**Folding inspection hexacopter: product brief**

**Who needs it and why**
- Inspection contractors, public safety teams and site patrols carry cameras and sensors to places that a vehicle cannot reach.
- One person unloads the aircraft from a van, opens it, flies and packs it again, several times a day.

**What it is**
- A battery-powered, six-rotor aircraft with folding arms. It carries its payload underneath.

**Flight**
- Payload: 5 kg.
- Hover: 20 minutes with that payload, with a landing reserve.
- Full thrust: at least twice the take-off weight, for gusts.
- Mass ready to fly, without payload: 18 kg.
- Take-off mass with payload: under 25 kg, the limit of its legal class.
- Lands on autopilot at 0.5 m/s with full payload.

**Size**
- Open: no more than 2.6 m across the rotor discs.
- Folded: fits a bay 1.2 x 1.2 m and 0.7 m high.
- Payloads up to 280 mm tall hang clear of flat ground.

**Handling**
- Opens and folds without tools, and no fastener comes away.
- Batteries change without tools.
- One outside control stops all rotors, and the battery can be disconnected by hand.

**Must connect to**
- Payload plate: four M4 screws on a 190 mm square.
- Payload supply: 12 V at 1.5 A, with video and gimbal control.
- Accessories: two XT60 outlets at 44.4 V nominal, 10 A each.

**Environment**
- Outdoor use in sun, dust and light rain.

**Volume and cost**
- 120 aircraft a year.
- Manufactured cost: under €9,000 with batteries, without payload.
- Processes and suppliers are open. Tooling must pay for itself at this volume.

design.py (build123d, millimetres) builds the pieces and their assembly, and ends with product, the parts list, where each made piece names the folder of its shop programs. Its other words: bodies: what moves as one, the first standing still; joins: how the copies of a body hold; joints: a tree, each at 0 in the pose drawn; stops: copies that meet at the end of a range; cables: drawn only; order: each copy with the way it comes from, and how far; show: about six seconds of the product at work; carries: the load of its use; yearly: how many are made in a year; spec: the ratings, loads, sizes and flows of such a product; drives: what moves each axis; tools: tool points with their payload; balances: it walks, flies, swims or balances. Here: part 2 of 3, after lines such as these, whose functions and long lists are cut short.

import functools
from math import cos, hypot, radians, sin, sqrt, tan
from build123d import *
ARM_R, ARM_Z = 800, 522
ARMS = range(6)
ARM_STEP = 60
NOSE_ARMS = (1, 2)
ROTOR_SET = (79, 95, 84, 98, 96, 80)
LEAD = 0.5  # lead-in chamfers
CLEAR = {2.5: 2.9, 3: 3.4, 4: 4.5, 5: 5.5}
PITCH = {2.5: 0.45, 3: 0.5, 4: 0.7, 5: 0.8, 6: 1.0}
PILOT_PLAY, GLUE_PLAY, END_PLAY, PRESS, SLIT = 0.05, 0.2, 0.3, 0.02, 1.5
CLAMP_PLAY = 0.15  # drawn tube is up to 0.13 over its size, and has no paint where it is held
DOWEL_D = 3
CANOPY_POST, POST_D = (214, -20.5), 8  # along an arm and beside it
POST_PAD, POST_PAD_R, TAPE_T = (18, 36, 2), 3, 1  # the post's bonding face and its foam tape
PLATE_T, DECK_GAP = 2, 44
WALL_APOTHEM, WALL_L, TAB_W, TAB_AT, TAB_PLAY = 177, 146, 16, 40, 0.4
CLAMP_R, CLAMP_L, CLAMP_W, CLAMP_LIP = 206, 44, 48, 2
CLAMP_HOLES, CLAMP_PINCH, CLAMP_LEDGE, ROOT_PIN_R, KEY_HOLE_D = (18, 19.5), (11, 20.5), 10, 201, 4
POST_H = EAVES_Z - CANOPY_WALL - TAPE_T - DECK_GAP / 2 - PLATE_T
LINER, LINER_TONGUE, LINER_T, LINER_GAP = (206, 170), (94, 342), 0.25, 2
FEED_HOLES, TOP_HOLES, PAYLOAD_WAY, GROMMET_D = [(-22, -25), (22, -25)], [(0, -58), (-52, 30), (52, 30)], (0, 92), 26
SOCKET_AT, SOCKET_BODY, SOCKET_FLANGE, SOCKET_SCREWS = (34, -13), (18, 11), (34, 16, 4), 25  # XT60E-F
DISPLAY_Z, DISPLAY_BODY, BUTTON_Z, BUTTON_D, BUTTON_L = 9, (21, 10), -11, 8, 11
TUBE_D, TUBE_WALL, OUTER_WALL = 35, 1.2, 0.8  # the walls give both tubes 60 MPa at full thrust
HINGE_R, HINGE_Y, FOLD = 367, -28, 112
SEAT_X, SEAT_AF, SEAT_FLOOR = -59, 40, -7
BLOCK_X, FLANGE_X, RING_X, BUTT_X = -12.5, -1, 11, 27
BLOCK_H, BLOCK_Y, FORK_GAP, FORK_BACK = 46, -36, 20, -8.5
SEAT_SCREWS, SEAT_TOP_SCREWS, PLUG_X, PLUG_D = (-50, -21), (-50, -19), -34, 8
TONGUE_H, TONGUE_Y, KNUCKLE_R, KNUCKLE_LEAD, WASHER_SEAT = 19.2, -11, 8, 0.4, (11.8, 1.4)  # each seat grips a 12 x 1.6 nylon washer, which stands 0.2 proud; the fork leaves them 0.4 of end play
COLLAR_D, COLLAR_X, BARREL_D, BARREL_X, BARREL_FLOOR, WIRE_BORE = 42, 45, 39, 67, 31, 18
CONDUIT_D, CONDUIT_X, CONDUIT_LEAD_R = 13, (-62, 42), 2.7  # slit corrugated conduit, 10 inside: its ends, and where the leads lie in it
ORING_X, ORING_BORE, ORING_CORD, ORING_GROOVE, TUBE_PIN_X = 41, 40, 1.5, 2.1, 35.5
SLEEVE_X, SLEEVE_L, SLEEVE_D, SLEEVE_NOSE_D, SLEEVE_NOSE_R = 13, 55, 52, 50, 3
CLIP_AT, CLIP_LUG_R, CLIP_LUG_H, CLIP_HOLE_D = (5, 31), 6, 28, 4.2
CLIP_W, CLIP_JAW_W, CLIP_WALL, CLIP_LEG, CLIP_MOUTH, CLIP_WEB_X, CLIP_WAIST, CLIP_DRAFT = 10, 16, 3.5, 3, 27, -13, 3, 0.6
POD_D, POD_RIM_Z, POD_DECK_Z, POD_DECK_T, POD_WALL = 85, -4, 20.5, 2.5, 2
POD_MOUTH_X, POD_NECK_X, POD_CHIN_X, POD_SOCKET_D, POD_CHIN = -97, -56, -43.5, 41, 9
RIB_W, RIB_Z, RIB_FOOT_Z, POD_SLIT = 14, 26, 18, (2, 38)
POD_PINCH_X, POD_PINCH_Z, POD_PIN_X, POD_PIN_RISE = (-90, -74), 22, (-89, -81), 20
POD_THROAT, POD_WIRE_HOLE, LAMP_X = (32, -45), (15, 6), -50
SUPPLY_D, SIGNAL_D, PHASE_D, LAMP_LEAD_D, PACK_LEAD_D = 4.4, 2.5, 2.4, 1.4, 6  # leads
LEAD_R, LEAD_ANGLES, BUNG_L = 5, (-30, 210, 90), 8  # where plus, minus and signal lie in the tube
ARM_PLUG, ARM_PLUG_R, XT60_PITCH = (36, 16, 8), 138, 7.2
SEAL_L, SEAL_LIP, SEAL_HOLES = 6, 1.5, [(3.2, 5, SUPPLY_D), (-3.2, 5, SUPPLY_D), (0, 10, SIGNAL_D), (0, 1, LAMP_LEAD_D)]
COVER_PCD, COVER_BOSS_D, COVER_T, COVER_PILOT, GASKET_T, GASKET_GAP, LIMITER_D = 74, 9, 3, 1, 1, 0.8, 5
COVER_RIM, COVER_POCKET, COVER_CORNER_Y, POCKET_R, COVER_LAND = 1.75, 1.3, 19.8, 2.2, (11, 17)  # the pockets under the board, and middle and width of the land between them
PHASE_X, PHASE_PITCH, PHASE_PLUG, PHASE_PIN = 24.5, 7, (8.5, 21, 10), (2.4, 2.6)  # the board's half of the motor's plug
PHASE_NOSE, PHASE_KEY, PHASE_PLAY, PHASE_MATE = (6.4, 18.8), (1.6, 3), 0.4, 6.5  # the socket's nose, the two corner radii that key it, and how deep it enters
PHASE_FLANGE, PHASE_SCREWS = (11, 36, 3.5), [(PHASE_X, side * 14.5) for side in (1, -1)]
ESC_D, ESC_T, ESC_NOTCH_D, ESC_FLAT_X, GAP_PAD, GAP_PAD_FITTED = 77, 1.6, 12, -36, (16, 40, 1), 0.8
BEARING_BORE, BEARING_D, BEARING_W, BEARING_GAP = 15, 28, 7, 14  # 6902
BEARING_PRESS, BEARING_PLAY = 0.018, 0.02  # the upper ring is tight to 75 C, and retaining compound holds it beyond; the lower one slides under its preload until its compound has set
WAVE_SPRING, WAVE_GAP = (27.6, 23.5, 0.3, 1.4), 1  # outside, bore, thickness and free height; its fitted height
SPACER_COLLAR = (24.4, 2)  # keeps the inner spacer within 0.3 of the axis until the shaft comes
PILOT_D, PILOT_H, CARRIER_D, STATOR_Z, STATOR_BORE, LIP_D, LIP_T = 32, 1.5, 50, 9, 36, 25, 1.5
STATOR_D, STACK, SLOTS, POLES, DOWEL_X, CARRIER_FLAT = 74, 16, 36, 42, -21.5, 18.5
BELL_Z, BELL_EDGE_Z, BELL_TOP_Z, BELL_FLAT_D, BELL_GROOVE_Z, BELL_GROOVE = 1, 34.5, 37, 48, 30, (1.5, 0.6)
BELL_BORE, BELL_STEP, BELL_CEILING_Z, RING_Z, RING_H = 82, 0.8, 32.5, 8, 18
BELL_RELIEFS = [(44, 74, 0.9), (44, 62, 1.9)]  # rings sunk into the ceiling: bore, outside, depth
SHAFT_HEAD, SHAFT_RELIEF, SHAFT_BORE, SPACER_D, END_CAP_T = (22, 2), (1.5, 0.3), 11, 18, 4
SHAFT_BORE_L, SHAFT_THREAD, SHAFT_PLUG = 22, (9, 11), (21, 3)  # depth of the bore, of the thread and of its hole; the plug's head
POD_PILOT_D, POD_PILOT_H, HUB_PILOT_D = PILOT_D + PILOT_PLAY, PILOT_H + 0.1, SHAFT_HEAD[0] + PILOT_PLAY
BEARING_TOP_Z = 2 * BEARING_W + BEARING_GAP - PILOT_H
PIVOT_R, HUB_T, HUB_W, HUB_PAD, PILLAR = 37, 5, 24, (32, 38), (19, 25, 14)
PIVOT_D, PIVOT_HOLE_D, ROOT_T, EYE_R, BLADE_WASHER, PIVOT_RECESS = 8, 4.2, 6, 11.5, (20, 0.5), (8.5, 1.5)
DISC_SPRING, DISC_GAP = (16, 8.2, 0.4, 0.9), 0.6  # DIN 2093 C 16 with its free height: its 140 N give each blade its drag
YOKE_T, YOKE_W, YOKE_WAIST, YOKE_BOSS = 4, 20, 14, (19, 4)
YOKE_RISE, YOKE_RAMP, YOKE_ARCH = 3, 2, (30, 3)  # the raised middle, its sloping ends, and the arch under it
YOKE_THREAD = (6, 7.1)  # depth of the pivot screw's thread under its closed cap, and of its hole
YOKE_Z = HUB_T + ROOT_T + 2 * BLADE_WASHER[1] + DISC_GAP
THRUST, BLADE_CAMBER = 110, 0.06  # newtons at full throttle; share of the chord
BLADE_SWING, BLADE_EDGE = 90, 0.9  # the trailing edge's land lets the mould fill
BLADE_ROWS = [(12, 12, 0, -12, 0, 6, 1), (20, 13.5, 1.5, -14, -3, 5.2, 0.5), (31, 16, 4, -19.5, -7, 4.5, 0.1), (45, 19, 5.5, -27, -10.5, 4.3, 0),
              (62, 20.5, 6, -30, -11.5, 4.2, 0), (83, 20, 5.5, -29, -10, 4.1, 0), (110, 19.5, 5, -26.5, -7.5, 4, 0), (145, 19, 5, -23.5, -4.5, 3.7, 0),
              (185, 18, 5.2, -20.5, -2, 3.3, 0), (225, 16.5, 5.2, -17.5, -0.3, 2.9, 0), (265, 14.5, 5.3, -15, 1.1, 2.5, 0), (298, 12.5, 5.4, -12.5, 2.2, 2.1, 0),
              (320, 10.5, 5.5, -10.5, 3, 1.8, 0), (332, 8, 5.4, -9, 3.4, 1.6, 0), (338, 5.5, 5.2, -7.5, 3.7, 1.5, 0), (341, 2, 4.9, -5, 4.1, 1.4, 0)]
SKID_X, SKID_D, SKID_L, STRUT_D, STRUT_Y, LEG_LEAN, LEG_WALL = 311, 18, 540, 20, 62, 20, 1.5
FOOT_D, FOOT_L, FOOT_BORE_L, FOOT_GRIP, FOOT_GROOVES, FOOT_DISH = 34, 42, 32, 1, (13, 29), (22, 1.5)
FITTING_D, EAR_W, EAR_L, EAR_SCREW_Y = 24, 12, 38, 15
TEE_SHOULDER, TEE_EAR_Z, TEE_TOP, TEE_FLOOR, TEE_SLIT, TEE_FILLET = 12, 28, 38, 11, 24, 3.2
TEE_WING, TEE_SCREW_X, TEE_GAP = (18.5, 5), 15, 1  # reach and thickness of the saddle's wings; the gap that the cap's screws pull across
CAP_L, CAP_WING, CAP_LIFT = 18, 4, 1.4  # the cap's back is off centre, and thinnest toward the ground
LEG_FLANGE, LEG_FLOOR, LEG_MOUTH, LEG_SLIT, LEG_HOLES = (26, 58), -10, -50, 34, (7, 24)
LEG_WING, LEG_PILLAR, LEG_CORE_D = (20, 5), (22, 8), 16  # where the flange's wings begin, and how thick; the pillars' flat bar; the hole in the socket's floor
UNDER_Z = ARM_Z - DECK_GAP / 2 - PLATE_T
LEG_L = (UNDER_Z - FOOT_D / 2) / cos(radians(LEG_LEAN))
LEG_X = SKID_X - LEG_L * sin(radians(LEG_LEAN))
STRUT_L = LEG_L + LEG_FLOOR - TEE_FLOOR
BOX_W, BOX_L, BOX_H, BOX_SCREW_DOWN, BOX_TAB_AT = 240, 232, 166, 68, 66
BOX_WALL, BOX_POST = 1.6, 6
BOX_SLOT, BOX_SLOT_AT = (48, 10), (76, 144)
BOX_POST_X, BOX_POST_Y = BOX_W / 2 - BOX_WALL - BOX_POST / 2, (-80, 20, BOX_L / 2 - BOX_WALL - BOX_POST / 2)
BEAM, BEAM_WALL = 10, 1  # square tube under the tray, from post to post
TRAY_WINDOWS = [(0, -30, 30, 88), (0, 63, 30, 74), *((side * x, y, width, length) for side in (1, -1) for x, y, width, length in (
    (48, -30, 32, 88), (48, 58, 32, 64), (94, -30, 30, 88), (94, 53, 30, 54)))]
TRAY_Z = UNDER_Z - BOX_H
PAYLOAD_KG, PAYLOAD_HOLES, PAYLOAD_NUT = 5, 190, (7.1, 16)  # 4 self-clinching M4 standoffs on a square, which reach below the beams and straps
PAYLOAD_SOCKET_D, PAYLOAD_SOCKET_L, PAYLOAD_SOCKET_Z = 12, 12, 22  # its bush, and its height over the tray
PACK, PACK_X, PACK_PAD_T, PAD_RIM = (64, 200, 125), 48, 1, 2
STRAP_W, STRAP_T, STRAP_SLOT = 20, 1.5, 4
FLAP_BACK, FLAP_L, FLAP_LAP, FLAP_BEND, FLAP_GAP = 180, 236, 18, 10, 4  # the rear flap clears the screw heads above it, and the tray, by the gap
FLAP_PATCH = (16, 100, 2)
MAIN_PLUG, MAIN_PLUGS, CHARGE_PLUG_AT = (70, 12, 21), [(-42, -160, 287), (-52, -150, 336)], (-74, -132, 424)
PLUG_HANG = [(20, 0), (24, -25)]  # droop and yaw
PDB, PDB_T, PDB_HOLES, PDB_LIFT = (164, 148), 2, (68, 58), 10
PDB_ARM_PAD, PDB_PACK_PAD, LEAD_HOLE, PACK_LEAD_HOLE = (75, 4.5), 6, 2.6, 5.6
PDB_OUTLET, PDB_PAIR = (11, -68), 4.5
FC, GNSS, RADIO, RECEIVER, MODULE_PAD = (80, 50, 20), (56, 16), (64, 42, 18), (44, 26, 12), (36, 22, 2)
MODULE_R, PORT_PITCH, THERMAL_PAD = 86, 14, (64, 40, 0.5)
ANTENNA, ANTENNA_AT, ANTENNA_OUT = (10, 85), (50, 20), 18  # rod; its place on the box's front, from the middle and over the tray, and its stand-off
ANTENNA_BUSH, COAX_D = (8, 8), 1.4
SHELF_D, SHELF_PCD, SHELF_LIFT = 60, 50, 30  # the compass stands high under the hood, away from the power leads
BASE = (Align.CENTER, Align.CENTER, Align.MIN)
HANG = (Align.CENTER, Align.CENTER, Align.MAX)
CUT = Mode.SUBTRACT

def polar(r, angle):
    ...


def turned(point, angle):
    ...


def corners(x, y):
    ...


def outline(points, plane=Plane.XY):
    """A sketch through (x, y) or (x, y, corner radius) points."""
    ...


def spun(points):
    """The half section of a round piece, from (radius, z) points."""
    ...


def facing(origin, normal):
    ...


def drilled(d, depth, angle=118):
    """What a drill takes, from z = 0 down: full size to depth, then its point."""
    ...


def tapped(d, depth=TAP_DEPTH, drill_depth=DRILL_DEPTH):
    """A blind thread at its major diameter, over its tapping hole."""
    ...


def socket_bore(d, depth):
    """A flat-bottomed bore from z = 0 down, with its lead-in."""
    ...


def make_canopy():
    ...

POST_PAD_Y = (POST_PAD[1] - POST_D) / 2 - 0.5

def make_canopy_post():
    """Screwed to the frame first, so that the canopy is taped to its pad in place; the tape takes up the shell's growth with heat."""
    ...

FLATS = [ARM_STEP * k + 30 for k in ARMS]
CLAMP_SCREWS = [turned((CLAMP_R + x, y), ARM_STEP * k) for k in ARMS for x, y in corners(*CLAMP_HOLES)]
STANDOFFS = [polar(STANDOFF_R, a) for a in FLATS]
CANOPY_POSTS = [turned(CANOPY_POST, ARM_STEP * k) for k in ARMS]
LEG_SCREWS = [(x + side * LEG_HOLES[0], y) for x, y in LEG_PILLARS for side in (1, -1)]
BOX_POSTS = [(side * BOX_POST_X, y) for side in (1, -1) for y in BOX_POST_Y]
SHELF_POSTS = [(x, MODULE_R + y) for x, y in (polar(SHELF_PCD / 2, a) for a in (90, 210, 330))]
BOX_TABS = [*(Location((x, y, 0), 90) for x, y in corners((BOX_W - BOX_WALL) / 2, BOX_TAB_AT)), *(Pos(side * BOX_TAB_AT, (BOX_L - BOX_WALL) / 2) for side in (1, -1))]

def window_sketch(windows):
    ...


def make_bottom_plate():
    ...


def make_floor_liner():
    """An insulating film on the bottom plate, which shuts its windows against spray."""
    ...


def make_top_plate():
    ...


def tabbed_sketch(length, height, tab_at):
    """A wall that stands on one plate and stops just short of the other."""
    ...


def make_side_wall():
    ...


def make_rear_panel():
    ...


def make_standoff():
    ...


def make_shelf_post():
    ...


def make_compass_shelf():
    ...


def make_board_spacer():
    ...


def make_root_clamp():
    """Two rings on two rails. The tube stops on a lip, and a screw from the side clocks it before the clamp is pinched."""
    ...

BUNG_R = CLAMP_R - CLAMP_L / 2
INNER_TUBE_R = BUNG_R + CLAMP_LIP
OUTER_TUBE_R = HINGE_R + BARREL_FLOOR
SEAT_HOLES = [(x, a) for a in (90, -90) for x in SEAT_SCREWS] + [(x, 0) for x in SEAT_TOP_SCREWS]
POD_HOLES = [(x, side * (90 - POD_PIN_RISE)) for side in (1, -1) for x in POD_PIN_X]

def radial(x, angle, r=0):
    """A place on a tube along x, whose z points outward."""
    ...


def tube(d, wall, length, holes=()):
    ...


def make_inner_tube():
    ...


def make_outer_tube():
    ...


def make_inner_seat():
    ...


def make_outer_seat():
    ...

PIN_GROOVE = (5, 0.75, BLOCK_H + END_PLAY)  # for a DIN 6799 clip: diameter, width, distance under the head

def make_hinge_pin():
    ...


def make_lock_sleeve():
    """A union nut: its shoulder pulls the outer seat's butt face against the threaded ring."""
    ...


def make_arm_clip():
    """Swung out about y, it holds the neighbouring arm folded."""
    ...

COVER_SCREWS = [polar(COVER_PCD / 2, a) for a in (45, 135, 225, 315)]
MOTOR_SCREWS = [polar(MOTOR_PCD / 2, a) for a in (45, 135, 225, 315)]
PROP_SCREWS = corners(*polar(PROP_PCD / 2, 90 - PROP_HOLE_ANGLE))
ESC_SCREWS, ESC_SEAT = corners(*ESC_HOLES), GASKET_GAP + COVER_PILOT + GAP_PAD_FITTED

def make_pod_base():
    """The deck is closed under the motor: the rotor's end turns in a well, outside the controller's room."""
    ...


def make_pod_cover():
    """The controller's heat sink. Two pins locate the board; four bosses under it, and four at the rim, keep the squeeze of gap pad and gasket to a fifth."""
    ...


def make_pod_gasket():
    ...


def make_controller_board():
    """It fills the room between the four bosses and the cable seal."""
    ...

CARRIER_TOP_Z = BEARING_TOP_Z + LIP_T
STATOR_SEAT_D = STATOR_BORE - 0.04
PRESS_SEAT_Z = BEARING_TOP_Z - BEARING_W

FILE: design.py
def make_stator_carrier():
    """Both bearings go in from below, with retaining compound: the upper one passes the wider bore freely, and is pressed against the lip."""
    tight, bore = (BEARING_D - BEARING_PRESS) / 2, (BEARING_D + BEARING_PLAY) / 2
    pilot, flange, seat = PILOT_D / 2, CARRIER_D / 2, STATOR_SEAT_D / 2
    with BuildPart() as p:
        revolve(spun([(bore + LEAD, -PILOT_H), (pilot - 0.3, -PILOT_H), (pilot, 0.3 - PILOT_H), (pilot, 0), (flange, 0), (flange, STATOR_Z), (seat, STATOR_Z),
                      (seat, CARRIER_TOP_Z - 1), (seat - 1, CARRIER_TOP_Z), (LIP_D / 2, CARRIER_TOP_Z), (LIP_D / 2, BEARING_TOP_Z), (tight, BEARING_TOP_Z),
                      (tight, PRESS_SEAT_Z), (bore, PRESS_SEAT_Z - LEAD), (bore, LEAD - PILOT_H)]), Axis.Z)
        with PolarLocations(CARRIER_FLAT, 3, -90, 270):  # three flats; the phase socket lies beside the middle one
            Box(CARRIER_D, CARRIER_D, STATOR_Z, align=(Align.MIN, Align.CENTER, Align.MIN), mode=CUT)
        with Locations(MOTOR_SCREWS):
            Cylinder(2, STATOR_Z, align=BASE, mode=CUT)
        with Locations((DOWEL_X, 0)):
            Cylinder((DOWEL_D - PRESS) / 2, STATOR_Z, align=BASE, mode=CUT)
    return p.part


def make_rotor_bell():
    """The skirt under the magnet ring takes the balancing putty."""
    r, bore, step = POD_D / 2, BELL_BORE / 2, RING_Z + RING_H
    root, below, above = r - BELL_GROOVE[1], BELL_GROOVE_Z - BELL_GROOVE[0] / 2, BELL_GROOVE_Z + BELL_GROOVE[0] / 2
    with BuildPart() as p:
        revolve(spun([(bore + 0.3, BELL_Z), (r, BELL_Z), (r, below), (root, below), (root, above), (r, above),
                      (r, BELL_EDGE_Z - 1.5), (r - 1.5, BELL_EDGE_Z), (BELL_FLAT_D / 2, BELL_TOP_Z), (BEARING_BORE / 2 + LEAD, BELL_TOP_Z), (BEARING_BORE / 2, BELL_TOP_Z - LEAD),
                      (BEARING_BORE / 2, BELL_CEILING_Z), (bore - BELL_STEP, BELL_CEILING_Z), (bore - BELL_STEP, step), (bore, step), (bore, BELL_Z + 0.3)]), Axis.Z)
        for inside, outside, depth in BELL_RELIEFS:
            add(Pos(0, 0, BELL_CEILING_Z) * ring(outside, inside, depth), mode=CUT)
        with Locations(PROP_SCREWS):
            Hole(1.5)
    return p.part


SHAFT_END_Z = 0.3 - PILOT_H


def make_rotor_shaft():
    """A web parts its plugged bore from the end screw's thread."""
    r, head, top = BEARING_BORE / 2, SHAFT_HEAD[0] / 2, BELL_TOP_Z + SHAFT_HEAD[1]
    neck, journal = r - SHAFT_RELIEF[1], BELL_TOP_Z - SHAFT_RELIEF[0]
    with BuildPart() as p:
        revolve(spun([(0, SHAFT_END_Z), (r - LEAD, SHAFT_END_Z), (r, SHAFT_END_Z + LEAD), (r, journal), (neck, journal), (neck, BELL_TOP_Z), (head, BELL_TOP_Z),
                      (head, top - LEAD), (head - LEAD, top), (0, top)]), Axis.Z)
        with Locations((0, 0, top)):
            add(drilled(SHAFT_BORE, SHAFT_BORE_L), mode=CUT)
        with Locations(facing((0, 0, SHAFT_END_Z), (0, 0, -1))):
            add(tapped(5, *SHAFT_THREAD), mode=CUT)
    return p.part


def ring(d, bore, height):
    with BuildPart() as p:
        Cylinder(d / 2, height, align=BASE)
        Hole(bore / 2)
    return p.part


INNER_SPACER = (SPACER_D, BEARING_BORE + 0.1, BEARING_GAP)
OUTER_SPACER = (BEARING_D - 0.1, LIP_D, BEARING_GAP - WAVE_GAP)
BELL_SPACER = (SPACER_D, BEARING_BORE + 0.1, BELL_CEILING_Z - BEARING_TOP_Z)
END_CAP = (SPACER_D, CLEAR[5], END_CAP_T)


def make_inner_spacer():
    (d, bore, length), (collar_d, collar_w) = INNER_SPACER, SPACER_COLLAR
    r, low, high = bore / 2, (length - collar_w) / 2, (length + collar_w) / 2
    with BuildPart() as p:
        revolve(spun([(r, 0), (d / 2, 0), (d / 2, low), (collar_d / 2, low), (collar_d / 2, high), (d / 2, high), (d / 2, length), (r, length)]), Axis.Z)
    return p.part


def make_outer_spacer():
    return ring(*OUTER_SPACER)


def make_bell_spacer():
    return ring(*BELL_SPACER)


def make_end_cap():
    return ring(*END_CAP)


# ================================================================ Propellers

def make_blade_hub():
    with BuildPart() as p:
        with BuildSketch() as plan:
            SlotCenterToCenter(2 * PIVOT_R, HUB_W)
            Rectangle(*HUB_PAD)
            fillet([v for v in plan.vertices() if abs(abs(v.X) - HUB_PAD[0] / 2) < 0.01], 3.4)
        extrude(amount=HUB_T)
        with GridLocations(PILLAR[0] + PILLAR[1], 0, 2, 1):
            Box(PILLAR[1] - PILLAR[0], PILLAR[2], YOKE_Z, align=BASE)
        with GridLocations(2 * PIVOT_R, 0, 2, 1):
            Cylinder(PIVOT_D / 2, YOKE_Z, align=BASE)
        chamfer(p.edges().filter_by(GeomType.CIRCLE).group_by(Axis.Z)[-1], 0.3)
        with Locations([facing((side * PIVOT_R, 0, 0), (0, 0, -1)) for side in (1, -1)]):
            CounterBoreHole(PIVOT_HOLE_D / 2, PIVOT_RECESS[0] / 2, PIVOT_RECESS[1])
        with Locations(Rot(180, 0, 0)):
            add(socket_bore(HUB_PILOT_D, HUB_T), mode=CUT)
        with Locations(PROP_SCREWS):
            Hole(CLEAR[3] / 2)
    return p.part


def make_hub_yoke():
    with BuildPart() as p:
        with BuildSketch() as plan:
            Rectangle(2 * PILLAR[0], YOKE_W)
            Rectangle(2 * PIVOT_R, YOKE_WAIST)
            with GridLocations(2 * PIVOT_R, 0, 2, 1):
                Circle(HUB_W / 2)
            fillet([v for v in plan.vertices() if abs(abs(v.Y) - YOKE_WAIST / 2) < 0.01], 2.2)
        extrude(amount=YOKE_T)
        top = YOKE_T + YOKE_RISE
        bridge = [(PILLAR[0], YOKE_T), (PILLAR[0], top - YOKE_RAMP), (PILLAR[0] - YOKE_RAMP, top)]
        extrude(outline(bridge + [(-x, z) for x, z in reversed(bridge)], Plane.XZ), YOKE_W / 2, both=True)
        Box(YOKE_ARCH[0], YOKE_W, YOKE_ARCH[1], align=BASE, mode=CUT)
        with GridLocations(2 * PIVOT_R, 0, 2, 1):
            Cylinder(YOKE_BOSS[0] / 2, YOKE_T + YOKE_BOSS[1], align=BASE)
        chamfer(p.edges().group_by(Axis.Z)[-1], 1)
        with GridLocations(2 * PIVOT_R, 0, 2, 1):
            Cylinder(2, YOKE_THREAD[0], align=BASE, mode=CUT)
            Cylinder((4 - PITCH[4]) / 2, YOKE_THREAD[1], align=BASE, mode=CUT)
    return p.part


AIRFOIL = [(0.03, 0.42, 0.15), (0.1, 0.74, 0.44), (0.3, 1, 0.94), (0.62, 0.72, 0.87), (1, 0, 0)]  # behind the nose: shares of the chord, the thickness and the camber


def blade_section(x, lead_y, lead_z, trail_y, trail_z, thickness, square):
    """A cambered airfoil with a round nose and a small land at its tail, which turns into the root's rectangle as square goes to 1."""
    camber = BLADE_CAMBER * (lead_y - trail_y) * (1 - square)
    mean = [Vector(x, lead_y + (trail_y - lead_y) * u, lead_z + (trail_z - lead_z) * u + camber * rise) for u, _, rise in AIRFOIL]
    depths = [BLADE_EDGE + (thickness - BLADE_EDGE) * (t + (1 - t) * square) for _, t, _ in AIRFOIL]
    upper, lower = ([point + (0, 0, side * depth / 2) for point, depth in zip(mean, depths)] for side in (1, -1))
    back, face = (Edge.make_spline(points, parameters=[row[0] for row in AIRFOIL]) for points in (upper, lower))
    reach = 4 / 3 * (lead_y - mean[0].Y)  # with its two handles so far ahead, the nose just meets the leading edge
    ahead = [edge @ 0 - (edge % 0) * (reach / abs((edge % 0).Y)) for edge in (face, back)]
    return Face(Wire([back, Edge.make_line(upper[-1], lower[-1]), face, Edge.make_bezier(lower[0], *ahead, upper[0])]))


@functools.cache
def make_blade_ccw():
    neck = BLADE_ROWS[0][0]
    with BuildPart() as p:
        loft([blade_section(*row) for row in BLADE_ROWS])
        with BuildSketch():
            Circle(EYE_R)
            Polygon((0, EYE_R - 1), (0, 1 - EYE_R), (3, -HUB_W / 2), (neck, -HUB_W / 2), (neck, HUB_W / 2), (3, HUB_W / 2), align=None)
            Circle(PIVOT_D / 2 + 0.1, mode=CUT)
        extrude(amount=ROOT_T / 2, both=True)
    return p.part


def make_blade_cw():
    with BuildPart() as p:
        add(make_blade_ccw())
        mirror(about=Plane.XZ, mode=Mode.REPLACE)
    return p.part


# ================================================================ Landing gear and battery box

TEE_SCREW_Z, LEG_SCREW_Z = (TEE_EAR_Z + TEE_TOP) / 2, LEG_MOUTH + 6
CAP_SCREWS, TEE_WING_Z = [(side * TEE_SCREW_X, 0) for side in (1, -1)], TEE_GAP / 2 + TEE_WING[1]


def eared_sketch():
    """A strut's collar with a pinch ear on each side."""
    with BuildSketch() as s:
        Circle(FITTING_D / 2)
        Rectangle(EAR_W, EAR_L)
        fillet([v for v in s.vertices() if abs(v.Y) < EAR_L / 2 - 1 and abs(v.Y) > 1], 4.2)
    return s.sketch


def pinch_holes(z):
    with BuildPart() as p:
        with Locations([facing((0, side * EAR_SCREW_Y, z), (1, 0, 0)) for side in (1, -1)]):
            Cylinder(1.5, EAR_W)
            Cylinder(CLEAR[3] / 2, EAR_W / 2, align=BASE)
    return p.part


def make_leg_socket():
    """z runs up the strut; the face against the plate leans."""
    with BuildPart() as p:
        with BuildSketch(Plane.XY.offset(LEG_FLOOR)):
            RectangleRounded(*LEG_FLANGE, 3)
        extrude(amount=20)
        split(bisect_by=Plane.XY.rotated((0, LEG_LEAN, 0)), keep=Keep.BOTTOM)
        extrude(Pos(0, 0, LEG_FLOOR) * eared_sketch(), LEG_MOUTH - LEG_FLOOR)
        with Locations(facing((0, 0, LEG_MOUTH), (0, 0, -1))):
            add(socket_bore(STRUT_D + CLAMP_PLAY, LEG_FLOOR - LEG_MOUTH), mode=CUT)
        Hole(LEG_CORE_D / 2)
        with Locations((0, 0, LEG_MOUTH)):
            Box(SLIT, EAR_L, LEG_SLIT, align=BASE, mode=CUT)
        add(pinch_holes(LEG_SCREW_Z), mode=CUT)
        with Locations(Rot(0, LEG_LEAN, 0)):
            with Locations([(0, side * (LEG_WING[0] + 10), -LEG_WING[1]) for side in (1, -1)]):
                Box(40, 20, 20, align=HANG, mode=CUT)
            with Locations(corners(*LEG_HOLES)):
                Cylinder(CLEAR[4] / 2, LEG_WING[1], align=HANG, mode=CUT)
    return p.part


def make_skid_tee():
    """A slit collar pinches the strut (z). The skid (y) lies in the saddle under it, where a cap with its own two screws clamps it."""
    r, (tip, thick) = FITTING_D / 2, TEE_WING
    wing = [(r, -r), (tip, -CAP_L / 2), (tip, CAP_L / 2), (r, r)]
    with BuildPart() as p:
        extrude(outline(wing + [(-x, -y) for x, y in wing], Plane.XY.offset(TEE_GAP / 2)), thick, dir=(0, 0, 1))
        with Locations((0, 0, TEE_SHOULDER)):
            Box(FITTING_D, FITTING_D, TEE_SHOULDER - TEE_WING_Z, align=HANG)
        extrude(Pos(0, 0, TEE_SHOULDER) * eared_sketch(), TEE_TOP - TEE_SHOULDER)
        for side in (1, -1):
            under_ear = [(side * r, 0), (side * EAR_L, 0), (side * EAR_L, TEE_EAR_Z), (side * r, TEE_EAR_Z, TEE_FILLET)]
            extrude(outline(under_ear, Plane.YZ), r, both=True, mode=CUT)
        with Locations((0, 0, TEE_TOP)):
            add(socket_bore(STRUT_D + CLAMP_PLAY, TEE_TOP - TEE_FLOOR), mode=CUT)
            Box(SLIT, EAR_L, TEE_SLIT, align=HANG, mode=CUT)
        add(pinch_holes(TEE_SCREW_Z), mode=CUT)
        Cylinder((SKID_D + CLAMP_PLAY) / 2, EAR_L, rotation=(90, 0, 0), mode=CUT)
        with Locations(CAP_SCREWS):
            Hole(CLEAR[3] / 2)
    return p.part


def make_tee_cap():
    with BuildPart() as p:
        with BuildSketch(Plane.XZ) as section:
            with Locations((0, CAP_LIFT)):
                Circle(FITTING_D / 2)
            with Locations((0, -TEE_GAP / 2)):
                Rectangle(2 * TEE_WING[0], CAP_WING, align=(Align.CENTER, Align.MAX))
                Rectangle(2 * FITTING_D, FITTING_D, align=(Align.CENTER, Align.MIN), mode=CUT)
            fillet([v for v in section.vertices() if abs(v.Y + TEE_GAP / 2 + CAP_WING) < 0.01 and abs(v.X) < FITTING_D / 2], TEE_FILLET)
            Circle((SKID_D + CLAMP_PLAY) / 2, mode=CUT)
        extrude(amount=CAP_L / 2, both=True)
        with Locations(CAP_SCREWS):
            Hole(1.5)
    return p.part


def make_strut():
    return tube(STRUT_D, LEG_WALL, STRUT_L)


def make_skid():
    return tube(SKID_D, LEG_WALL, SKID_L)


def make_skid_foot():
    r, bore, rim, sunk = FOOT_D / 2, (SKID_D - FOOT_GRIP) / 2, FOOT_DISH[0] / 2, FOOT_DISH[1]
    grooves = [point for z in FOOT_GROOVES for point in ((r, z - 1), (r - 0.7, z), (r, z + 1))]
    with BuildPart() as p:
        revolve(spun([(bore + 1, 0), (r, 0, 3), *grooves, (r, FOOT_L, 4), (rim, FOOT_L), (rim - sunk, FOOT_L - sunk), (0, FOOT_L - sunk),
                      (0, FOOT_BORE_L), (bore, FOOT_BORE_L), (bore, 1)]), Axis.Z)
    return p.part


def make_box_post():
    with BuildPart() as p:
        Box(BOX_POST, BOX_POST, BOX_H, align=HANG)
        with Locations(Pos(0, 0, 0), Pos(0, 0, -BOX_H) * Rot(180, 0, 0)):
            add(tapped(3), mode=CUT)
        with Locations((0, 0, -BOX_SCREW_DOWN)):
            Cylinder(1.5, BOX_POST, rotation=(0, 90, 0), mode=CUT)
    return p.part


def make_box_side():
    with BuildPart() as p:
        with BuildSketch():
            add(tabbed_sketch(BOX_L, BOX_H, BOX_TAB_AT))
            with Locations((BOX_POST_Y[1], BOX_H / 2 - BOX_SCREW_DOWN)):
                Circle(CLEAR[3] / 2, mode=CUT)
            with Locations((BOX_SLOT_AT[0], BOX_H / 2 - BOX_SLOT_AT[1])):
                RectangleRounded(*BOX_SLOT, 2, mode=CUT)
        extrude(amount=BOX_WALL)
    return p.part


def make_box_front():
    with BuildPart() as p:
        with BuildSketch():
            add(tabbed_sketch(BOX_W - 2 * BOX_WALL - TAB_PLAY, BOX_H, BOX_TAB_AT))
            with Locations([(side * BOX_POST_X, BOX_H / 2 - BOX_SCREW_DOWN) for side in (1, -1)]):
                Circle(CLEAR[3] / 2, mode=CUT)
            with Locations((0, PAYLOAD_SOCKET_Z - BOX_H / 2)):
                Circle((PAYLOAD_SOCKET_D + TAB_PLAY) / 2, mode=CUT)
            with Locations([(side * ANTENNA_AT[0], ANTENNA_AT[1] - BOX_H / 2) for side in (1, -1)]):
                Circle((ANTENNA_BUSH[0] + TAB_PLAY) / 2, mode=CUT)
        extrude(amount=BOX_WALL)
    return p.part


def make_battery_tray():
    with BuildPart() as p:
        with BuildSketch():
            RectangleRounded(BOX_W + 5, BOX_L + 5, 3)
            with Locations(BOX_TABS):
                Rectangle(TAB_W + TAB_PLAY, BOX_WALL + TAB_PLAY, mode=CUT)
            with Locations(BOX_POSTS):
                Circle(CLEAR[3] / 2, mode=CUT)
            with Locations(corners(PAYLOAD_HOLES / 2, PAYLOAD_HOLES / 2)):
                Circle(PAYLOAD_NUT[0] / 2, mode=CUT)
            with Locations(corners(PACK_X, (PACK[1] + STRAP_SLOT) / 2)):
                Rectangle(STRAP_W + TAB_PLAY, STRAP_SLOT, mode=CUT)
            add(window_sketch(TRAY_WINDOWS), mode=CUT)
        extrude(amount=PLATE_T)
    return p.part


def make_tray_beam():
    """It carries the tray from post to post. Its mitred ends leave the screws free, which clamp its top wall alone."""
    with BuildPart() as p:
        side = [(BOX_W / 2 - BEAM, -BEAM / 2), (BOX_W / 2, BEAM / 2)]
        extrude(outline(side + [(-x, z) for x, z in reversed(side)], Plane.XZ), BEAM / 2, both=True)
        Box(BOX_W, BEAM - 2 * BEAM_WALL, BEAM - 2 * BEAM_WALL, mode=CUT)
        with GridLocations(2 * BOX_POST_X, 0, 2, 1):
            Hole(CLEAR[3] / 2)
    return p.part


def make_rear_flap():
    """A film bent round packs and plugs, from its top edge down. Its left end is bonded to the box, and a patch holds the right one."""
    left, right, back, end, r, t = -BOX_W / 2, BOX_W / 2 + FLAP_PATCH[2], -FLAP_BACK, FLAP_LAP - BOX_L / 2, FLAP_BEND, LINER_T
    inside = [(right, end), (right, back, r), (left, back, r), (left, end)]
    outside = [(left - t, end), (left - t, back - t, r + t), (right + t, back - t, r + t), (right + t, end)]
    with BuildPart() as p:
        extrude(outline(inside + outside), FLAP_L, dir=(0, 0, -1))
        with Locations((0, -BOX_L / 2 - FLAP_GAP, 2 * FLAP_GAP - BOX_H)):
            Box(2 * BOX_W, BOX_L, FLAP_L, align=(Align.CENTER, Align.MIN, Align.MAX), mode=CUT)
    return p.part


def make_pack_pad():
    """It lies under the whole pack, and keeps it off the edges of the tray's windows."""
    with BuildPart() as p:
        with BuildSketch():
            RectangleRounded(PACK[0] + 2 * PAD_RIM, PACK[1], PAD_RIM)
        extrude(amount=PACK_PAD_T)
    return p.part


# ================================================================ Boards

PACK_PADS = [(x + s * PDB_PACK_PAD, y) for x, y in reversed(FEED_HOLES) for s in (1, -1)]  # plus, the two that put the packs in series, minus

ARM_PADS = [[turned((PDB_ARM_PAD[0], s * PDB_ARM_PAD[1]), ARM_STEP * k) for s in (1, -1)] for k in ARMS]
OUTLET_PADS = [[(side * PDB_OUTLET[0] + s * PDB_PAIR, PDB_OUTLET[1]) for s in (1, -1)] for side in (-1, 1)]


def make_distribution_board():
    with BuildPart() as p:
        with BuildSketch():
            RectangleRounded(*PDB, 4)
            with Locations(corners(*PDB_HOLES)):
                Circle(1.6, mode=CUT)
            with Locations(PACK_PADS):
                Circle(PACK_LEAD_HOLE / 2, mode=CUT)
            with Locations(sum(ARM_PADS + OUTLET_PADS, [])):
                Circle(LEAD_HOLE / 2, mode=CUT)
        extrude(amount=PDB_T)
    return p.part


# ================================================================ Bought parts

CAP_HEADS = {3: (5.5, 3, 2.5), 4: (7, 4, 3)}  # diameter, height, key
BUTTON_HEADS = {2.5: (4.7, 1.4, 1.5), 3: (5.7, 1.65, 2), 4: (7.6, 2.2, 2.5), 5: (9.5, 2.75, 3)}


def screw(d, length, head, top, key):
    tip = 0.12 * d
    with BuildPart() as p:
        revolve(spun([(0, -length), (d / 2 - tip, -length), (d / 2, tip - length), *head, (0, top)]), Axis.Z)
        with BuildSketch(Plane.XY.offset(top)):
            RegularPolygon(key / 2, 6, major_radius=False)
        extrude(amount=-0.4 * d, mode=CUT)
    return p.part


@functools.cache
def cap_screw(d, length):
    across, high, key = CAP_HEADS[d]
    return screw(d, length, [(d / 2, 0), (across / 2, 0), (across / 2, 0.9 * high), (0.45 * across, high)], high, key)


@functools.cache
def button_screw(d, length):
    across, high, key = BUTTON_HEADS[d]
    return screw(d, length, [(d / 2, 0), (across / 2, 0), (across / 2, 0.15 * high), (0.43 * across, 0.55 * high), (0.65 * key, high)], high, key)


def countersunk_screw(d, length):
    return screw(d, length, [(d / 2, -0.62 * d), (1.12 * d, 0)], 0, 2)


def nut(d, across, height):
    with BuildPart() as p:
        with BuildSketch():
            RegularPolygon(across / 2, 6, major_radius=False)
            Circle(d / 2, mode=CUT)
        extrude(amount=height)
    return p.part


def make_disc_spring():
    """At its free height, rim down."""
    d, bore, thick, free = DISC_SPRING
    with BuildPart() as p:
        revolve(spun([(d / 2, 0), (d / 2, thick), (bore / 2, free), (bore / 2, free - thick)]), Axis.Z)
    return p.part


def make_wave_spring():
    """Two waves, at their free height."""
    d, bore, thick, free = WAVE_SPRING
    wave = [(d / 2 * i / 4, (free - thick) / 2 * (1 + cos(radians(180 * i / 4 * d / (d + bore) * 2)))) for i in range(-5, 6)]
    with BuildPart() as p:
        with BuildSketch(Plane.XZ):
            with BuildLine():
                low, high = Spline(wave), Spline([(x, z + thick) for x, z in wave])
                for end in (0, 1):
                    Line(low @ end, high @ end)
            make_face()
        extrude(amount=d, both=True)
        add(Pos(0, 0, -free) * ring(d, bore, 3 * free), mode=Mode.INTERSECT)
    return p.part


def make_payload_socket():
    r = PAYLOAD_SOCKET_D / 2
    with BuildPart() as p:
        revolve(spun([(0, -PAYLOAD_SOCKET_L), (r, -PAYLOAD_SOCKET_L), (r, 0), (r + 2.5, 0), (r + 2.5, 3), (r + 1.5, 3), (r + 1.5, 11), (r - 1, 11), (r - 1, 4), (0, 4)]), Axis.Z)
    return p.part


def insert(hole_d, length, leads, lips, squeeze=1.0):
    """A rubber insert that grips leads (x, y, d) in a hole from z = 0 up, with a lip from each of the heights in lips. It is slit to each lead, which is laid in with its plug on"""
    with BuildPart() as p:
        Cylinder((hole_d + squeeze) / 2, length, align=BASE)
        for z in lips:
            with Locations((0, 0, z)):
                Cylinder(hole_d / 2 + SEAL_LIP, SEAL_LIP, align=BASE)
        for x, y, d in leads:
            with Locations((x, y)):
                Hole(d / 2)
    return p.part


def make_cable_seal():
    """It shuts the controller's room, and takes the pull of the arm's leads."""
    return insert(POD_WIRE_HOLE[0], SEAL_L, [(y, z - POD_WIRE_HOLE[1], d) for y, z, d in SEAL_HOLES], [SEAL_L])


def phase_nose_sketch(play=0.0):
    x, y, (small, large) = *((size + play) / 2 for size in PHASE_NOSE), (r + play / 2 for r in PHASE_KEY)
    return outline([(x, y, large), (-x, y, small), (-x, -y, small), (x, -y, large)])


def make_phase_plug():
    """It stands on the board on three soldered pins; its shroud covers the contacts."""
    length, width, height = PHASE_PLUG
    with BuildPart() as p:
        with BuildSketch():
            RectangleRounded(length, width, 2)
        extrude(amount=height)
        extrude(Pos(0, 0, height) * phase_nose_sketch(PHASE_PLAY), PHASE_MATE + END_PLAY, dir=(0, 0, -1), mode=CUT)
        with GridLocations(0, PHASE_PITCH, 1, 3):
            Cylinder(PHASE_PIN[0] / 2, PHASE_PIN[1], align=HANG)
    return p.part


def make_phase_socket():
    """Its flange seals the deck, and the winding's three tails are potted in it."""
    with BuildPart() as p:
        extrude(phase_nose_sketch(), POD_DECK_Z - ESC_TOP - PHASE_PLUG[2] + PHASE_MATE, dir=(0, 0, -1))
        chamfer(p.edges().group_by(Axis.Z)[0], 0.8)
        with BuildSketch():
            RectangleRounded(*PHASE_FLANGE[:2], 2)
            with Locations([(0, y) for _, y in PHASE_SCREWS]):
                Circle(1.25, mode=CUT)
        extrude(amount=PHASE_FLANGE[2])
    return p.part


def make_shaft_plug():
    """Its head fills the hub's cup, so that no rain stands there."""
    (head, high), stem = SHAFT_PLUG, SHAFT_BORE / 2 + 0.3
    with BuildPart() as p:
        revolve(spun([(0, high), (head / 2, high, 1), (head / 2, 0), (stem, 0), (stem, -4), (stem - 1, -5), (0, -5)]), Axis.Z)
    return p.part


def make_antenna():
    """A sleeve dipole along y, on an elbow and a bulkhead bush along z."""
    (d, length), (bush_d, bush_l) = ANTENNA, ANTENNA_BUSH
    with BuildPart() as p:
        with BuildSketch():
            RegularPolygon(6, 6, major_radius=False)
        extrude(amount=3)
        Cylinder(bush_d / 2, bush_l, align=HANG)
        Cylinder(bush_d / 2, ANTENNA_OUT, align=BASE)
        rod = outline([(0, -d / 2 - 1), (d / 2, -d / 2 - 1, 1.5), (d / 2, length, 3), (0, length)], Plane.XY.offset(ANTENNA_OUT))
        revolve(rod, Axis((0, 0, ANTENNA_OUT), (0, 1, 0)))
    return p.part


def make_tube_bung():
    """It holds the leads at the arm's root, so that folding draws on their coil and not on the plug."""
    return insert(TUBE_D - 2 * TUBE_WALL, BUNG_L, [(*polar(LEAD_R, a), d) for a, d in zip(LEAD_ANGLES, (SUPPLY_D, SUPPLY_D, SIGNAL_D))], [-SEAL_LIP], 2.2)


def make_joint_grommet():
    """It holds the conduit in the outer seat, so that closing the arm pushes conduit and leads back into the inner tube."""
    return grommet(WIRE_BORE, BARREL_FLOOR - BUTT_X, CONDUIT_D)


def make_lead_grommet():
    return insert(GROMMET_D, PLATE_T, [(side * PDB_PACK_PAD, 0, PACK_LEAD_D) for side in (1, -1)], [-SEAL_LIP, PLATE_T], 0)


def dowel(length):
    with BuildPart() as p:
        Cylinder(DOWEL_D / 2, length, align=BASE)
        chamfer(p.edges().filter_by(GeomType.CIRCLE), 0.3)
    return p.part


def make_e_clip():
    with BuildPart() as p:
        with BuildSketch():
            Circle(5.5)
            Circle(2.5, mode=CUT)
            Rectangle(6, 4.1, align=(Align.MIN, Align.CENTER), mode=CUT)
        extrude(amount=0.7)
    return p.part


def make_o_ring():
    with BuildPart() as p:
        Torus((ORING_BORE + ORING_CORD) / 2, ORING_CORD / 2)
    return p.part


def make_seat_plug():
    with BuildPart() as p:
        revolve(spun([(0, 2), (6, 2, 1.5), (6, 0), (PLUG_D / 2 + 0.3, 0), (PLUG_D / 2 + 0.3, -3.4), (0, -3.4)]), Axis.Z)
    return p.part


def grommet(hole_d, wall, bore):
    r = hole_d / 2
    with BuildPart() as p:
        revolve(spun([(bore / 2, -1.5), (r + 1, -1.5), (r + 1, 0), (r, 0), (r, wall), (r + 1, wall), (r + 1, wall + 1.5), (bore / 2, wall + 1.5)]), Axis.Z)
    return p.part


def make_grommet():
    return grommet(GROMMET_D, PLATE_T, GROMMET_D - 4)


def make_stator():
    """Lamination stack on its hub, with a coil on each tooth."""
    with BuildPart() as p:
        Cylinder(STATOR_D / 2, STACK, align=BASE)
        with PolarLocations(STATOR_D / 2, SLOTS, 180 / SLOTS):
            Box(20, 1.4, STACK, align=BASE, mode=CUT)
        with Locations((0, 0, STACK / 2)), PolarLocations(31.5, SLOTS):
            Box(8, 3.8, STACK + 6)
        Hole(STATOR_BORE / 2)
        with Locations((DOWEL_X, 0)):
            Cylinder(1.55, 4, align=BASE, mode=CUT)
    return p.part


def make_magnet_ring():
    r = BELL_BORE / 2 - 0.02
    with BuildPart() as p:
        with BuildSketch():
            Circle(r)
            Circle(r - 1.5, mode=CUT)
            with PolarLocations(STATOR_D / 2 + 0.5, POLES):
                Rectangle(2.4, 4.6, align=(Align.MIN, Align.CENTER))
        extrude(amount=RING_H)
    return p.part


def make_lamp():
    with BuildPart() as p:
        revolve(spun([(0, 7), (6, 7, 4), (6, 0), (3, 0), (3, -6), (0, -6)]), Axis.Z)
    return p.part


def make_panel_socket():
    with BuildPart() as p:
        with BuildSketch():
            RectangleRounded(*SOCKET_FLANGE[:2], 2)
        extrude(amount=SOCKET_FLANGE[2])
        Box(*SOCKET_BODY, 14, align=HANG)
        with BuildSketch(Plane.XY.offset(SOCKET_FLANGE[2])):
            RectangleRounded(SOCKET_BODY[0] - 2, SOCKET_BODY[1] - 2, 2)
            with GridLocations(XT60_PITCH, 0, 2, 1):
                Circle(2.25, mode=CUT)
        extrude(amount=-10, mode=CUT)
        with GridLocations(SOCKET_SCREWS, 0, 2, 1):
            Hole(1.25)
    return p.part


def make_display():
    with BuildPart() as p:
        Box(DISPLAY_BODY[0] + 3, DISPLAY_BODY[1] + 3, 2, align=BASE)
        Box(*DISPLAY_BODY, 10, align=HANG)
    return p.part


def make_button():
    with BuildPart() as p:
        revolve(spun([(0, -BUTTON_L), (BUTTON_D / 2, -BUTTON_L), (BUTTON_D / 2, 0), (5.5, 0), (5.5, 2, 1), (3, 2), (3, 4, 0.8), (0, 4)]), Axis.Z)
        with Locations((0, 0, -BUTTON_L)), GridLocations(4, 0, 2, 1):
            Box(2, 0.6, 4, align=HANG)
    return p.part


def module(length, width, height, radius=3, ports=0, end_ports=False):
    """A cased unit, with a row of keyed sockets in each long side, and perhaps one in each end."""
    with BuildPart() as p:
        with BuildSketch():
            RectangleRounded(length, width, radius)
        extrude(amount=height)
        chamfer(p.edges().group_by(Axis.Z)[-1], min(radius, 2) * 0.75)
        if ports:
            with Locations((0, 0, height / 2)), GridLocations(PORT_PITCH, width, ports, 2):
                Box(10, 4, 5, mode=CUT)
        if end_ports:
            with Locations((0, 0, height / 2)), GridLocations(length, 0, 2, 1):
                Box(4, 10, 5, mode=CUT)
    return p.part


def make_canopy_tape():
    with BuildPart() as p:
        with BuildSketch(), Locations((0, POST_PAD_Y)):
            RectangleRounded(*POST_PAD[:2], POST_PAD_R)
        extrude(amount=TAPE_T)
    return p.part


def make_gnss():
    with BuildPart() as p:
        Cylinder(GNSS[0] / 2, GNSS[1], align=BASE)
        fillet(p.edges().group_by(Axis.Z)[-1], 5)
    return p.part


def make_main_plug():
    """A mated pair, with a grip at each end."""
    length, thick, high = MAIN_PLUG
    with BuildPart() as p:
        with BuildSketch(Plane.YZ):
            SlotOverall(high - 2, thick - 2, rotation=90)
        extrude(amount=length / 2, both=True)
        for x in (-length / 2 + 6, 1):
            with BuildSketch(Plane.YZ.offset(x)):
                SlotOverall(high, thick, rotation=90)
            extrude(amount=length / 2 - 7)
    return p.part


def make_charge_plug():
    with BuildPart() as p:
        with BuildSketch(Plane.XZ):
            RectangleRounded(20, 16, 4)
        extrude(amount=18)
        with Locations((0, -18, 0)), GridLocations(XT60_PITCH, 0, 2, 1):
            Cylinder(2.2, 16, rotation=(90, 0, 0), mode=CUT)
    return p.part


def make_strap():
    """Round the pack, the tray and two of its beams, with its loose end hanging at the back."""
    y, top, t, under = PACK[1] / 2, PACK_PAD_T + PACK[2], STRAP_T, -PLATE_T - BEAM
    held = outline([(y, -PLATE_T), (y, top), (-y, top), (-y, -PLATE_T), (BOX_POST_Y[0] - BEAM / 2, under), (BOX_POST_Y[1] + BEAM / 2, under)])
    with BuildPart() as p:
        with BuildSketch(Plane.YZ):
            offset(held, t)
            add(held, mode=CUT)
            Polygon((-y, top + t), (-y - 22, top + t), (-y - 40, top - 16), (-y - 47, top - 50), (-y - 47, top - 92), (-y - 47 + t, top - 92),
                    (-y - 47 + t, top - 50), (-y - 40 + t, top - 16.5), (-y - 21.5, top), (-y, top), align=None)
        extrude(amount=STRAP_W / 2, both=True)
    return p.part


# ================================================================ Places

BODY = Pos(0, 0, ARM_Z)
FLIP = Rot(180, 0, 0)
FLOOR_Z, LID_Z, TOP_Z = -DECK_GAP / 2, DECK_GAP / 2, DECK_GAP / 2 + PLATE_T
PDB_Z = FLOOR_Z + PDB_LIFT
COVER_Z = POD_RIM_Z - GASKET_GAP
ESC_Z = COVER_Z + ESC_SEAT
ESC_TOP = ESC_Z + ESC_T
ARM = [BODY * Rot(0, 0, ARM_STEP * k) for k in ARMS]
HINGE = [a * Pos(HINGE_R, 0, 0) for a in ARM]
POD = [a * Pos(ARM_R, 0, 0) for a in ARM]
MOTOR = [a * Pos(0, 0, POD_DECK_Z) for a in POD]
ROTOR = [m * Rot(0, 0, angle) for m, angle in zip(MOTOR, ROTOR_SET)]
HUB = [r * Pos(0, 0, BELL_TOP_Z) for r in ROTOR]
PIVOT = [h * Rot(0, 0, end) * Pos(PIVOT_R, 0, 0) for h in HUB for end in (0, 180)]
BEARINGS_Z = (-PILOT_H, BEARING_TOP_Z - BEARING_W)
WALL = [BODY * Rot(0, 0, a + 90) * Pos(0, PLATE_T / 2 - WALL_APOTHEM, 0) * Rot(90, 0, 0) for a in FLATS]
REAR = FLATS.index(270)
PANEL = WALL[REAR] * Pos(0, 0, PLATE_T)
SOCKETS = [PANEL * Pos(side * SOCKET_AT[0], SOCKET_AT[1]) for side in (-1, 1)]
LEG = [Rot(0, 0, side) * Pos(LEG_X, y, UNDER_Z) * Rot(0, -LEG_LEAN, 0) for side in (0, 180) for y in (-STRUT_Y, STRUT_Y)]
TEE = [leg * Pos(0, 0, -LEG_L) for leg in LEG]
SKID = [Rot(0, 0, side) * Pos(SKID_X, 0, FOOT_D / 2) for side in (0, 180)]
PACKS = [Pos(side * PACK_X, 0, TRAY_Z) for side in (-1, 1)]
MODULE_ANGLES = {"GNSS receiver": 90, "Radio link": 210, "Control receiver": 330}
MODULES = {"Flight controller": BODY * Pos(0, 0, TOP_Z), **{name: BODY * Rot(0, 0, a - 90) * Pos(0, MODULE_R, TOP_Z) for name, a in MODULE_ANGLES.items()}}
SHELF = MODULES["GNSS receiver"] * Pos(0, 0, SHELF_LIFT)
MODULES["GNSS receiver"] = SHELF * Pos(0, 0, PLATE_T)
MODULE_PADS = [("Flight controller", -20), ("Flight controller", 20), ("GNSS receiver", 0), ("Control receiver", 0)]
ON_PAD = Pos(0, 0, MODULE_PAD[2])
RADIO_PLACE = MODULES["Radio link"] * Pos(0, 0, THERMAL_PAD[2])  # on a thermal pad: the top plate is its heat sink
ARM_PLUGS = [a * Pos(ARM_PLUG_R, 0, FLOOR_Z) for a in ARM]
POSTS = [a * Pos(*CANOPY_POST, TOP_Z) for a in ARM]
PAYLOAD_SOCKET = facing((0, BOX_L / 2, TRAY_Z + PAYLOAD_SOCKET_Z), (0, 1, 0))
ANTENNAS = [Pos(side * ANTENNA_AT[0], BOX_L / 2, TRAY_Z + ANTENNA_AT[1]) * Rot(-90, 0, 0) for side in (-1, 1)]  # they hang below the tray, clear of the plates' and packs' shadow
ALONG = Location(Plane.YZ)
PLUGS = [Pos(*where) * Rot(0, 0, yaw) * Rot(0, droop, 0) for where, (droop, yaw) in zip(MAIN_PLUGS, PLUG_HANG)]


def copies(piece, places):
    return [place * piece for place in places]


def each(places, *steps):
    """Every one of steps, taken from every one of places."""
    return [place * step for place in places for step in steps]


def at(points, z, turn=Rot(0, 0, 0)):
    return [Pos(x, y, z) * turn for x, y in points]


if __name__ == "__main__":
    outer_tube, m3x8 = make_outer_tube(), cap_screw(3, 8)
    assembly = Compound(children=[
        BODY * Pos(0, 0, FLOOR_Z - PLATE_T) * make_bottom_plate(),  # Bottom plate-1
        BODY * Pos(0, 0, FLOOR_Z) * make_floor_liner(),  # Floor liner-1
        BODY * Pos(0, 0, LID_Z) * make_top_plate(),  # Top plate-1
        BODY * make_canopy(),  # Canopy-1
        *copies(make_canopy_post(), POSTS),  # Canopy post
        *copies(make_canopy_tape(), each(POSTS, Pos(0, 0, POST_H))),  # Canopy tape
        *copies(cap_screw(3, 55), each([BODY], *at(CANOPY_POSTS, FLOOR_Z - PLATE_T, FLIP))),  # Canopy screw
        *copies(make_side_wall(), WALL[:REAR] + WALL[REAR + 1:]),  # Side wall
        WALL[REAR] * make_rear_panel(),  # Rear panel-1
        *copies(make_panel_socket(), SOCKETS),  # Panel socket
        *copies(button_screw(2.5, 6), each(SOCKETS, *at([(SOCKET_SCREWS / 2, 0), (-SOCKET_SCREWS / 2, 0)], -PLATE_T, FLIP))),  # Socket screw
        PANEL * Pos(0, DISPLAY_Z) * make_display(),  # Voltage display-1
        PANEL * Pos(0, BUTTON_Z) * make_button(),  # Safety button-1
        PANEL * Pos(0, BUTTON_Z, -PLATE_T) * FLIP * nut(BUTTON_D, 13, 4),  # Button nut-1
        *copies(make_standoff(), each([BODY], *at(STANDOFFS, FLOOR_Z))),  # Standoff
        *copies(make_root_clamp(), each(ARM, Pos(CLAMP_R, 0, 0))),  # Root clamp
        *copies(cap_screw(3, 20), each(ARM, *(Pos(CLAMP_R + side * CLAMP_PINCH[0], CLAMP_PINCH[1], CLAMP_LEDGE) for side in (1, -1)))),  # Root pinch screw
        *copies(m3x8, each([BODY], *at(CLAMP_SCREWS + STANDOFFS, FLOOR_Z - PLATE_T, FLIP))),  # Bottom screw
        *copies(m3x8, each([BODY], *at(CLAMP_SCREWS + STANDOFFS + LEG_SCREWS, TOP_Z))),  # Top screw
        *copies(button_screw(4, 8), each(ARM, radial(ROOT_PIN_R, -90, CLAMP_W / 2))),  # Root pin screw
        *copies(make_lead_grommet(), each([BODY], *at(FEED_HOLES, FLOOR_Z - PLATE_T))),  # Lead grommet
        *copies(make_grommet(), each([BODY], *at(TOP_HOLES, LID_Z), *at([PAYLOAD_WAY], FLOOR_Z - PLATE_T))),  # Grommet
        *copies(make_board_spacer(), each([BODY], *at(corners(*PDB_HOLES), FLOOR_Z))),  # Board spacer
        BODY * Pos(0, 0, PDB_Z) * make_distribution_board(),  # Distribution board-1
        *copies(cap_screw(3, 6), each([BODY], *at(corners(*PDB_HOLES), FLOOR_Z - PLATE_T, FLIP), *at(corners(*PDB_HOLES), PDB_Z + PDB_T))),  # Board screw
        *copies(module(*MODULE_PAD, 0.5), ARM_PLUGS + [MODULES[name] * Pos(x, 0) for name, x in MODULE_PADS]),  # Module pad
        *copies(module(*ARM_PLUG, 1), each(ARM_PLUGS, ON_PAD)),  # Arm plug
        MODULES["Flight controller"] * ON_PAD * module(*FC, ports=5, end_ports=True),  # Flight controller-1
        *copies(make_shelf_post(), each([BODY], *at(SHELF_POSTS, TOP_Z))),  # Shelf post
        SHELF * make_compass_shelf(),  # Compass shelf-1
        *copies(button_screw(3, 8), each([BODY], *at(SHELF_POSTS, LID_Z, FLIP), *at(SHELF_POSTS, TOP_Z + SHELF_LIFT + PLATE_T))),  # Shelf screw
        MODULES["GNSS receiver"] * ON_PAD * make_gnss(),  # GNSS receiver-1
        MODULES["Radio link"] * module(*THERMAL_PAD, 0.3),  # Thermal pad-1
        RADIO_PLACE * module(*RADIO, ports=3, end_ports=True),  # Radio link-1
        MODULES["Control receiver"] * ON_PAD * module(*RECEIVER, ports=1, end_ports=True),  # Control receiver-1

        *copies(make_inner_tube(), each(ARM, Pos(INNER_TUBE_R, 0, 0))),  # Inner tube
        *copies(make_tube_bung(), each(ARM, Pos(BUNG_R, 0, 0) * ALONG)),  # Tube bung
        *copies(make_inner_seat(), HINGE),  # Inner seat
        *copies(button_screw(3, 5), each(HINGE, *(radial(x, a, SEAT_AF / 2) for x, a in SEAT_HOLES))),  # Seat screw
        *copies(make_seat_plug(), each(HINGE, radial(PLUG_X, 0, SEAT_AF / 2))),  # Seat plug
        *copies(make_arm_clip(), each(HINGE, Pos(*CLIP_AT) * Rot(90, 0, 0))),  # Arm clip
        *copies(button_screw(4, 40), each(HINGE, Pos(*CLIP_AT, CLIP_LUG_H / 2 + CLIP_LEG))),  # Clip screw
        *copies(nut(4, 7, 5), each(HINGE, Pos(*CLIP_AT, -CLIP_LUG_H / 2 - CLIP_LEG) * FLIP)),  # Clip nut
        *copies(make_hinge_pin(), each(HINGE, Pos(0, HINGE_Y, BLOCK_H / 2))),  # Hinge pin
        *copies(make_e_clip(), each(HINGE, Pos(0, HINGE_Y, BLOCK_H / 2 - PIN_GROOVE[2] - 0.72) * Rot(0, 0, 90))),  # Pin clip
        *copies(ring(12, 6.4, 1.6), each(HINGE, *(Pos(0, HINGE_Y) * turn * Pos(0, 0, TONGUE_H / 2 - WASHER_SEAT[1]) for turn in (Rot(0, 0, 0), FLIP)))),  # Hinge washer
        *copies(make_outer_seat(), HINGE),  # Outer seat
        *copies(make_joint_grommet(), each(HINGE, Pos(BUTT_X, 0, 0) * ALONG)),  # Joint grommet
        *copies(make_o_ring(), each(HINGE, Pos(ORING_X, 0, 0) * Rot(0, 90, 0))),  # Sleeve O-ring
        *copies(dowel(6), each(HINGE, radial(TUBE_PIN_X, 0, COLLAR_D / 2 - 0.2) * FLIP)),  # Tube pin
        *copies(make_lock_sleeve(), each(HINGE, Pos(SLEEVE_X, 0, 0) * Rot(0, 90, 0))),  # Lock sleeve
        *copies(outer_tube, [ARM[k] * Pos(OUTER_TUBE_R, 0, 0) for k in ARMS if k not in NOSE_ARMS]),  # Outer tube
        *copies(outer_tube, [ARM[k] * Pos(OUTER_TUBE_R, 0, 0) for k in NOSE_ARMS]),  # Red outer tube

        *copies(make_pod_base(), POD),  # Pod base
        *copies(cap_screw(3, 14), each(POD, *(facing((x, -RIB_W / 2, POD_PINCH_Z), (0, -1, 0)) for x in POD_PINCH_X))),  # Pod pinch screw
        *copies(button_screw(3, 5), each(POD, *(radial(x, a, POD_SOCKET_D / 2) for x, a in POD_HOLES))),  # Pod screw
        *copies(make_lamp(), each(POD, radial(LAMP_X, 180, POD_SOCKET_D / 2))),  # Navigation lamp
        *copies(make_cable_seal(), each(POD, Pos(POD_THROAT[1], 0, POD_WIRE_HOLE[1]) * ALONG)),  # Cable seal
        *copies(make_phase_socket(), each(MOTOR, Pos(PHASE_X, 0))),  # Phase socket
        *copies(button_screw(2.5, 6), each(MOTOR, *at(PHASE_SCREWS, -POD_DECK_T, FLIP))),  # Phase screw
        *copies(make_pod_cover(), each(POD, Pos(0, 0, COVER_Z))),  # Pod cover
        *copies(make_pod_gasket(), each(POD, Pos(0, 0, COVER_Z - (GASKET_T - GASKET_GAP) / 2))),  # Pod gasket
        *copies(countersunk_screw(3, 10), each(POD, *at(COVER_SCREWS, COVER_Z - COVER_T + 0.04, FLIP))),  # Cover screw
        *copies(module(*GAP_PAD, 0.1), each(POD, Pos(COVER_LAND[0], 0, ESC_Z - (GAP_PAD[2] + GAP_PAD_FITTED) / 2))),  # Gap pad
        *copies(make_controller_board(), each(POD, Pos(0, 0, ESC_Z))),  # Controller board
        *copies(make_phase_plug(), each(POD, Pos(PHASE_X, 0, ESC_TOP))),  # Phase plug
        *copies(button_screw(2.5, 5), each(POD, *at(ESC_SCREWS, ESC_TOP))),  # Controller screw
        *copies(make_stator_carrier(), MOTOR),  # Stator carrier
        *copies(cap_screw(4, 10), each(MOTOR, *at(MOTOR_SCREWS, -POD_DECK_T, FLIP))),  # Motor screw
        *copies(dowel(8), each(MOTOR, Pos(DOWEL_X, 0, STATOR_Z - 5))),  # Stator dowel
        *copies(make_stator(), each(MOTOR, Pos(0, 0, STATOR_Z))),  # Stator
        *copies(ring(BEARING_D, 19.6, BEARING_W), each(MOTOR, *(Pos(0, 0, z) for z in BEARINGS_Z))),  # Bearing outer ring
        *copies(ring(19.2, BEARING_BORE, BEARING_W), each(MOTOR, *(Pos(0, 0, z) for z in BEARINGS_Z))),  # Bearing inner ring
        *copies(make_outer_spacer(), each(MOTOR, Pos(0, 0, BEARING_W - PILOT_H + WAVE_GAP))),  # Outer spacer
        *copies(make_wave_spring(), each(MOTOR, Pos(0, 0, BEARING_W - PILOT_H + (WAVE_GAP - WAVE_SPRING[3]) / 2))),  # Wave spring
        *copies(make_inner_spacer(), each(ROTOR, Pos(0, 0, BEARING_W - PILOT_H))),  # Inner spacer
        *copies(make_bell_spacer(), each(ROTOR, Pos(0, 0, BEARING_TOP_Z))),  # Bell spacer
        *copies(make_rotor_shaft(), ROTOR),  # Rotor shaft
        *copies(make_shaft_plug(), each(HUB, Pos(0, 0, SHAFT_HEAD[1]))),  # Shaft plug
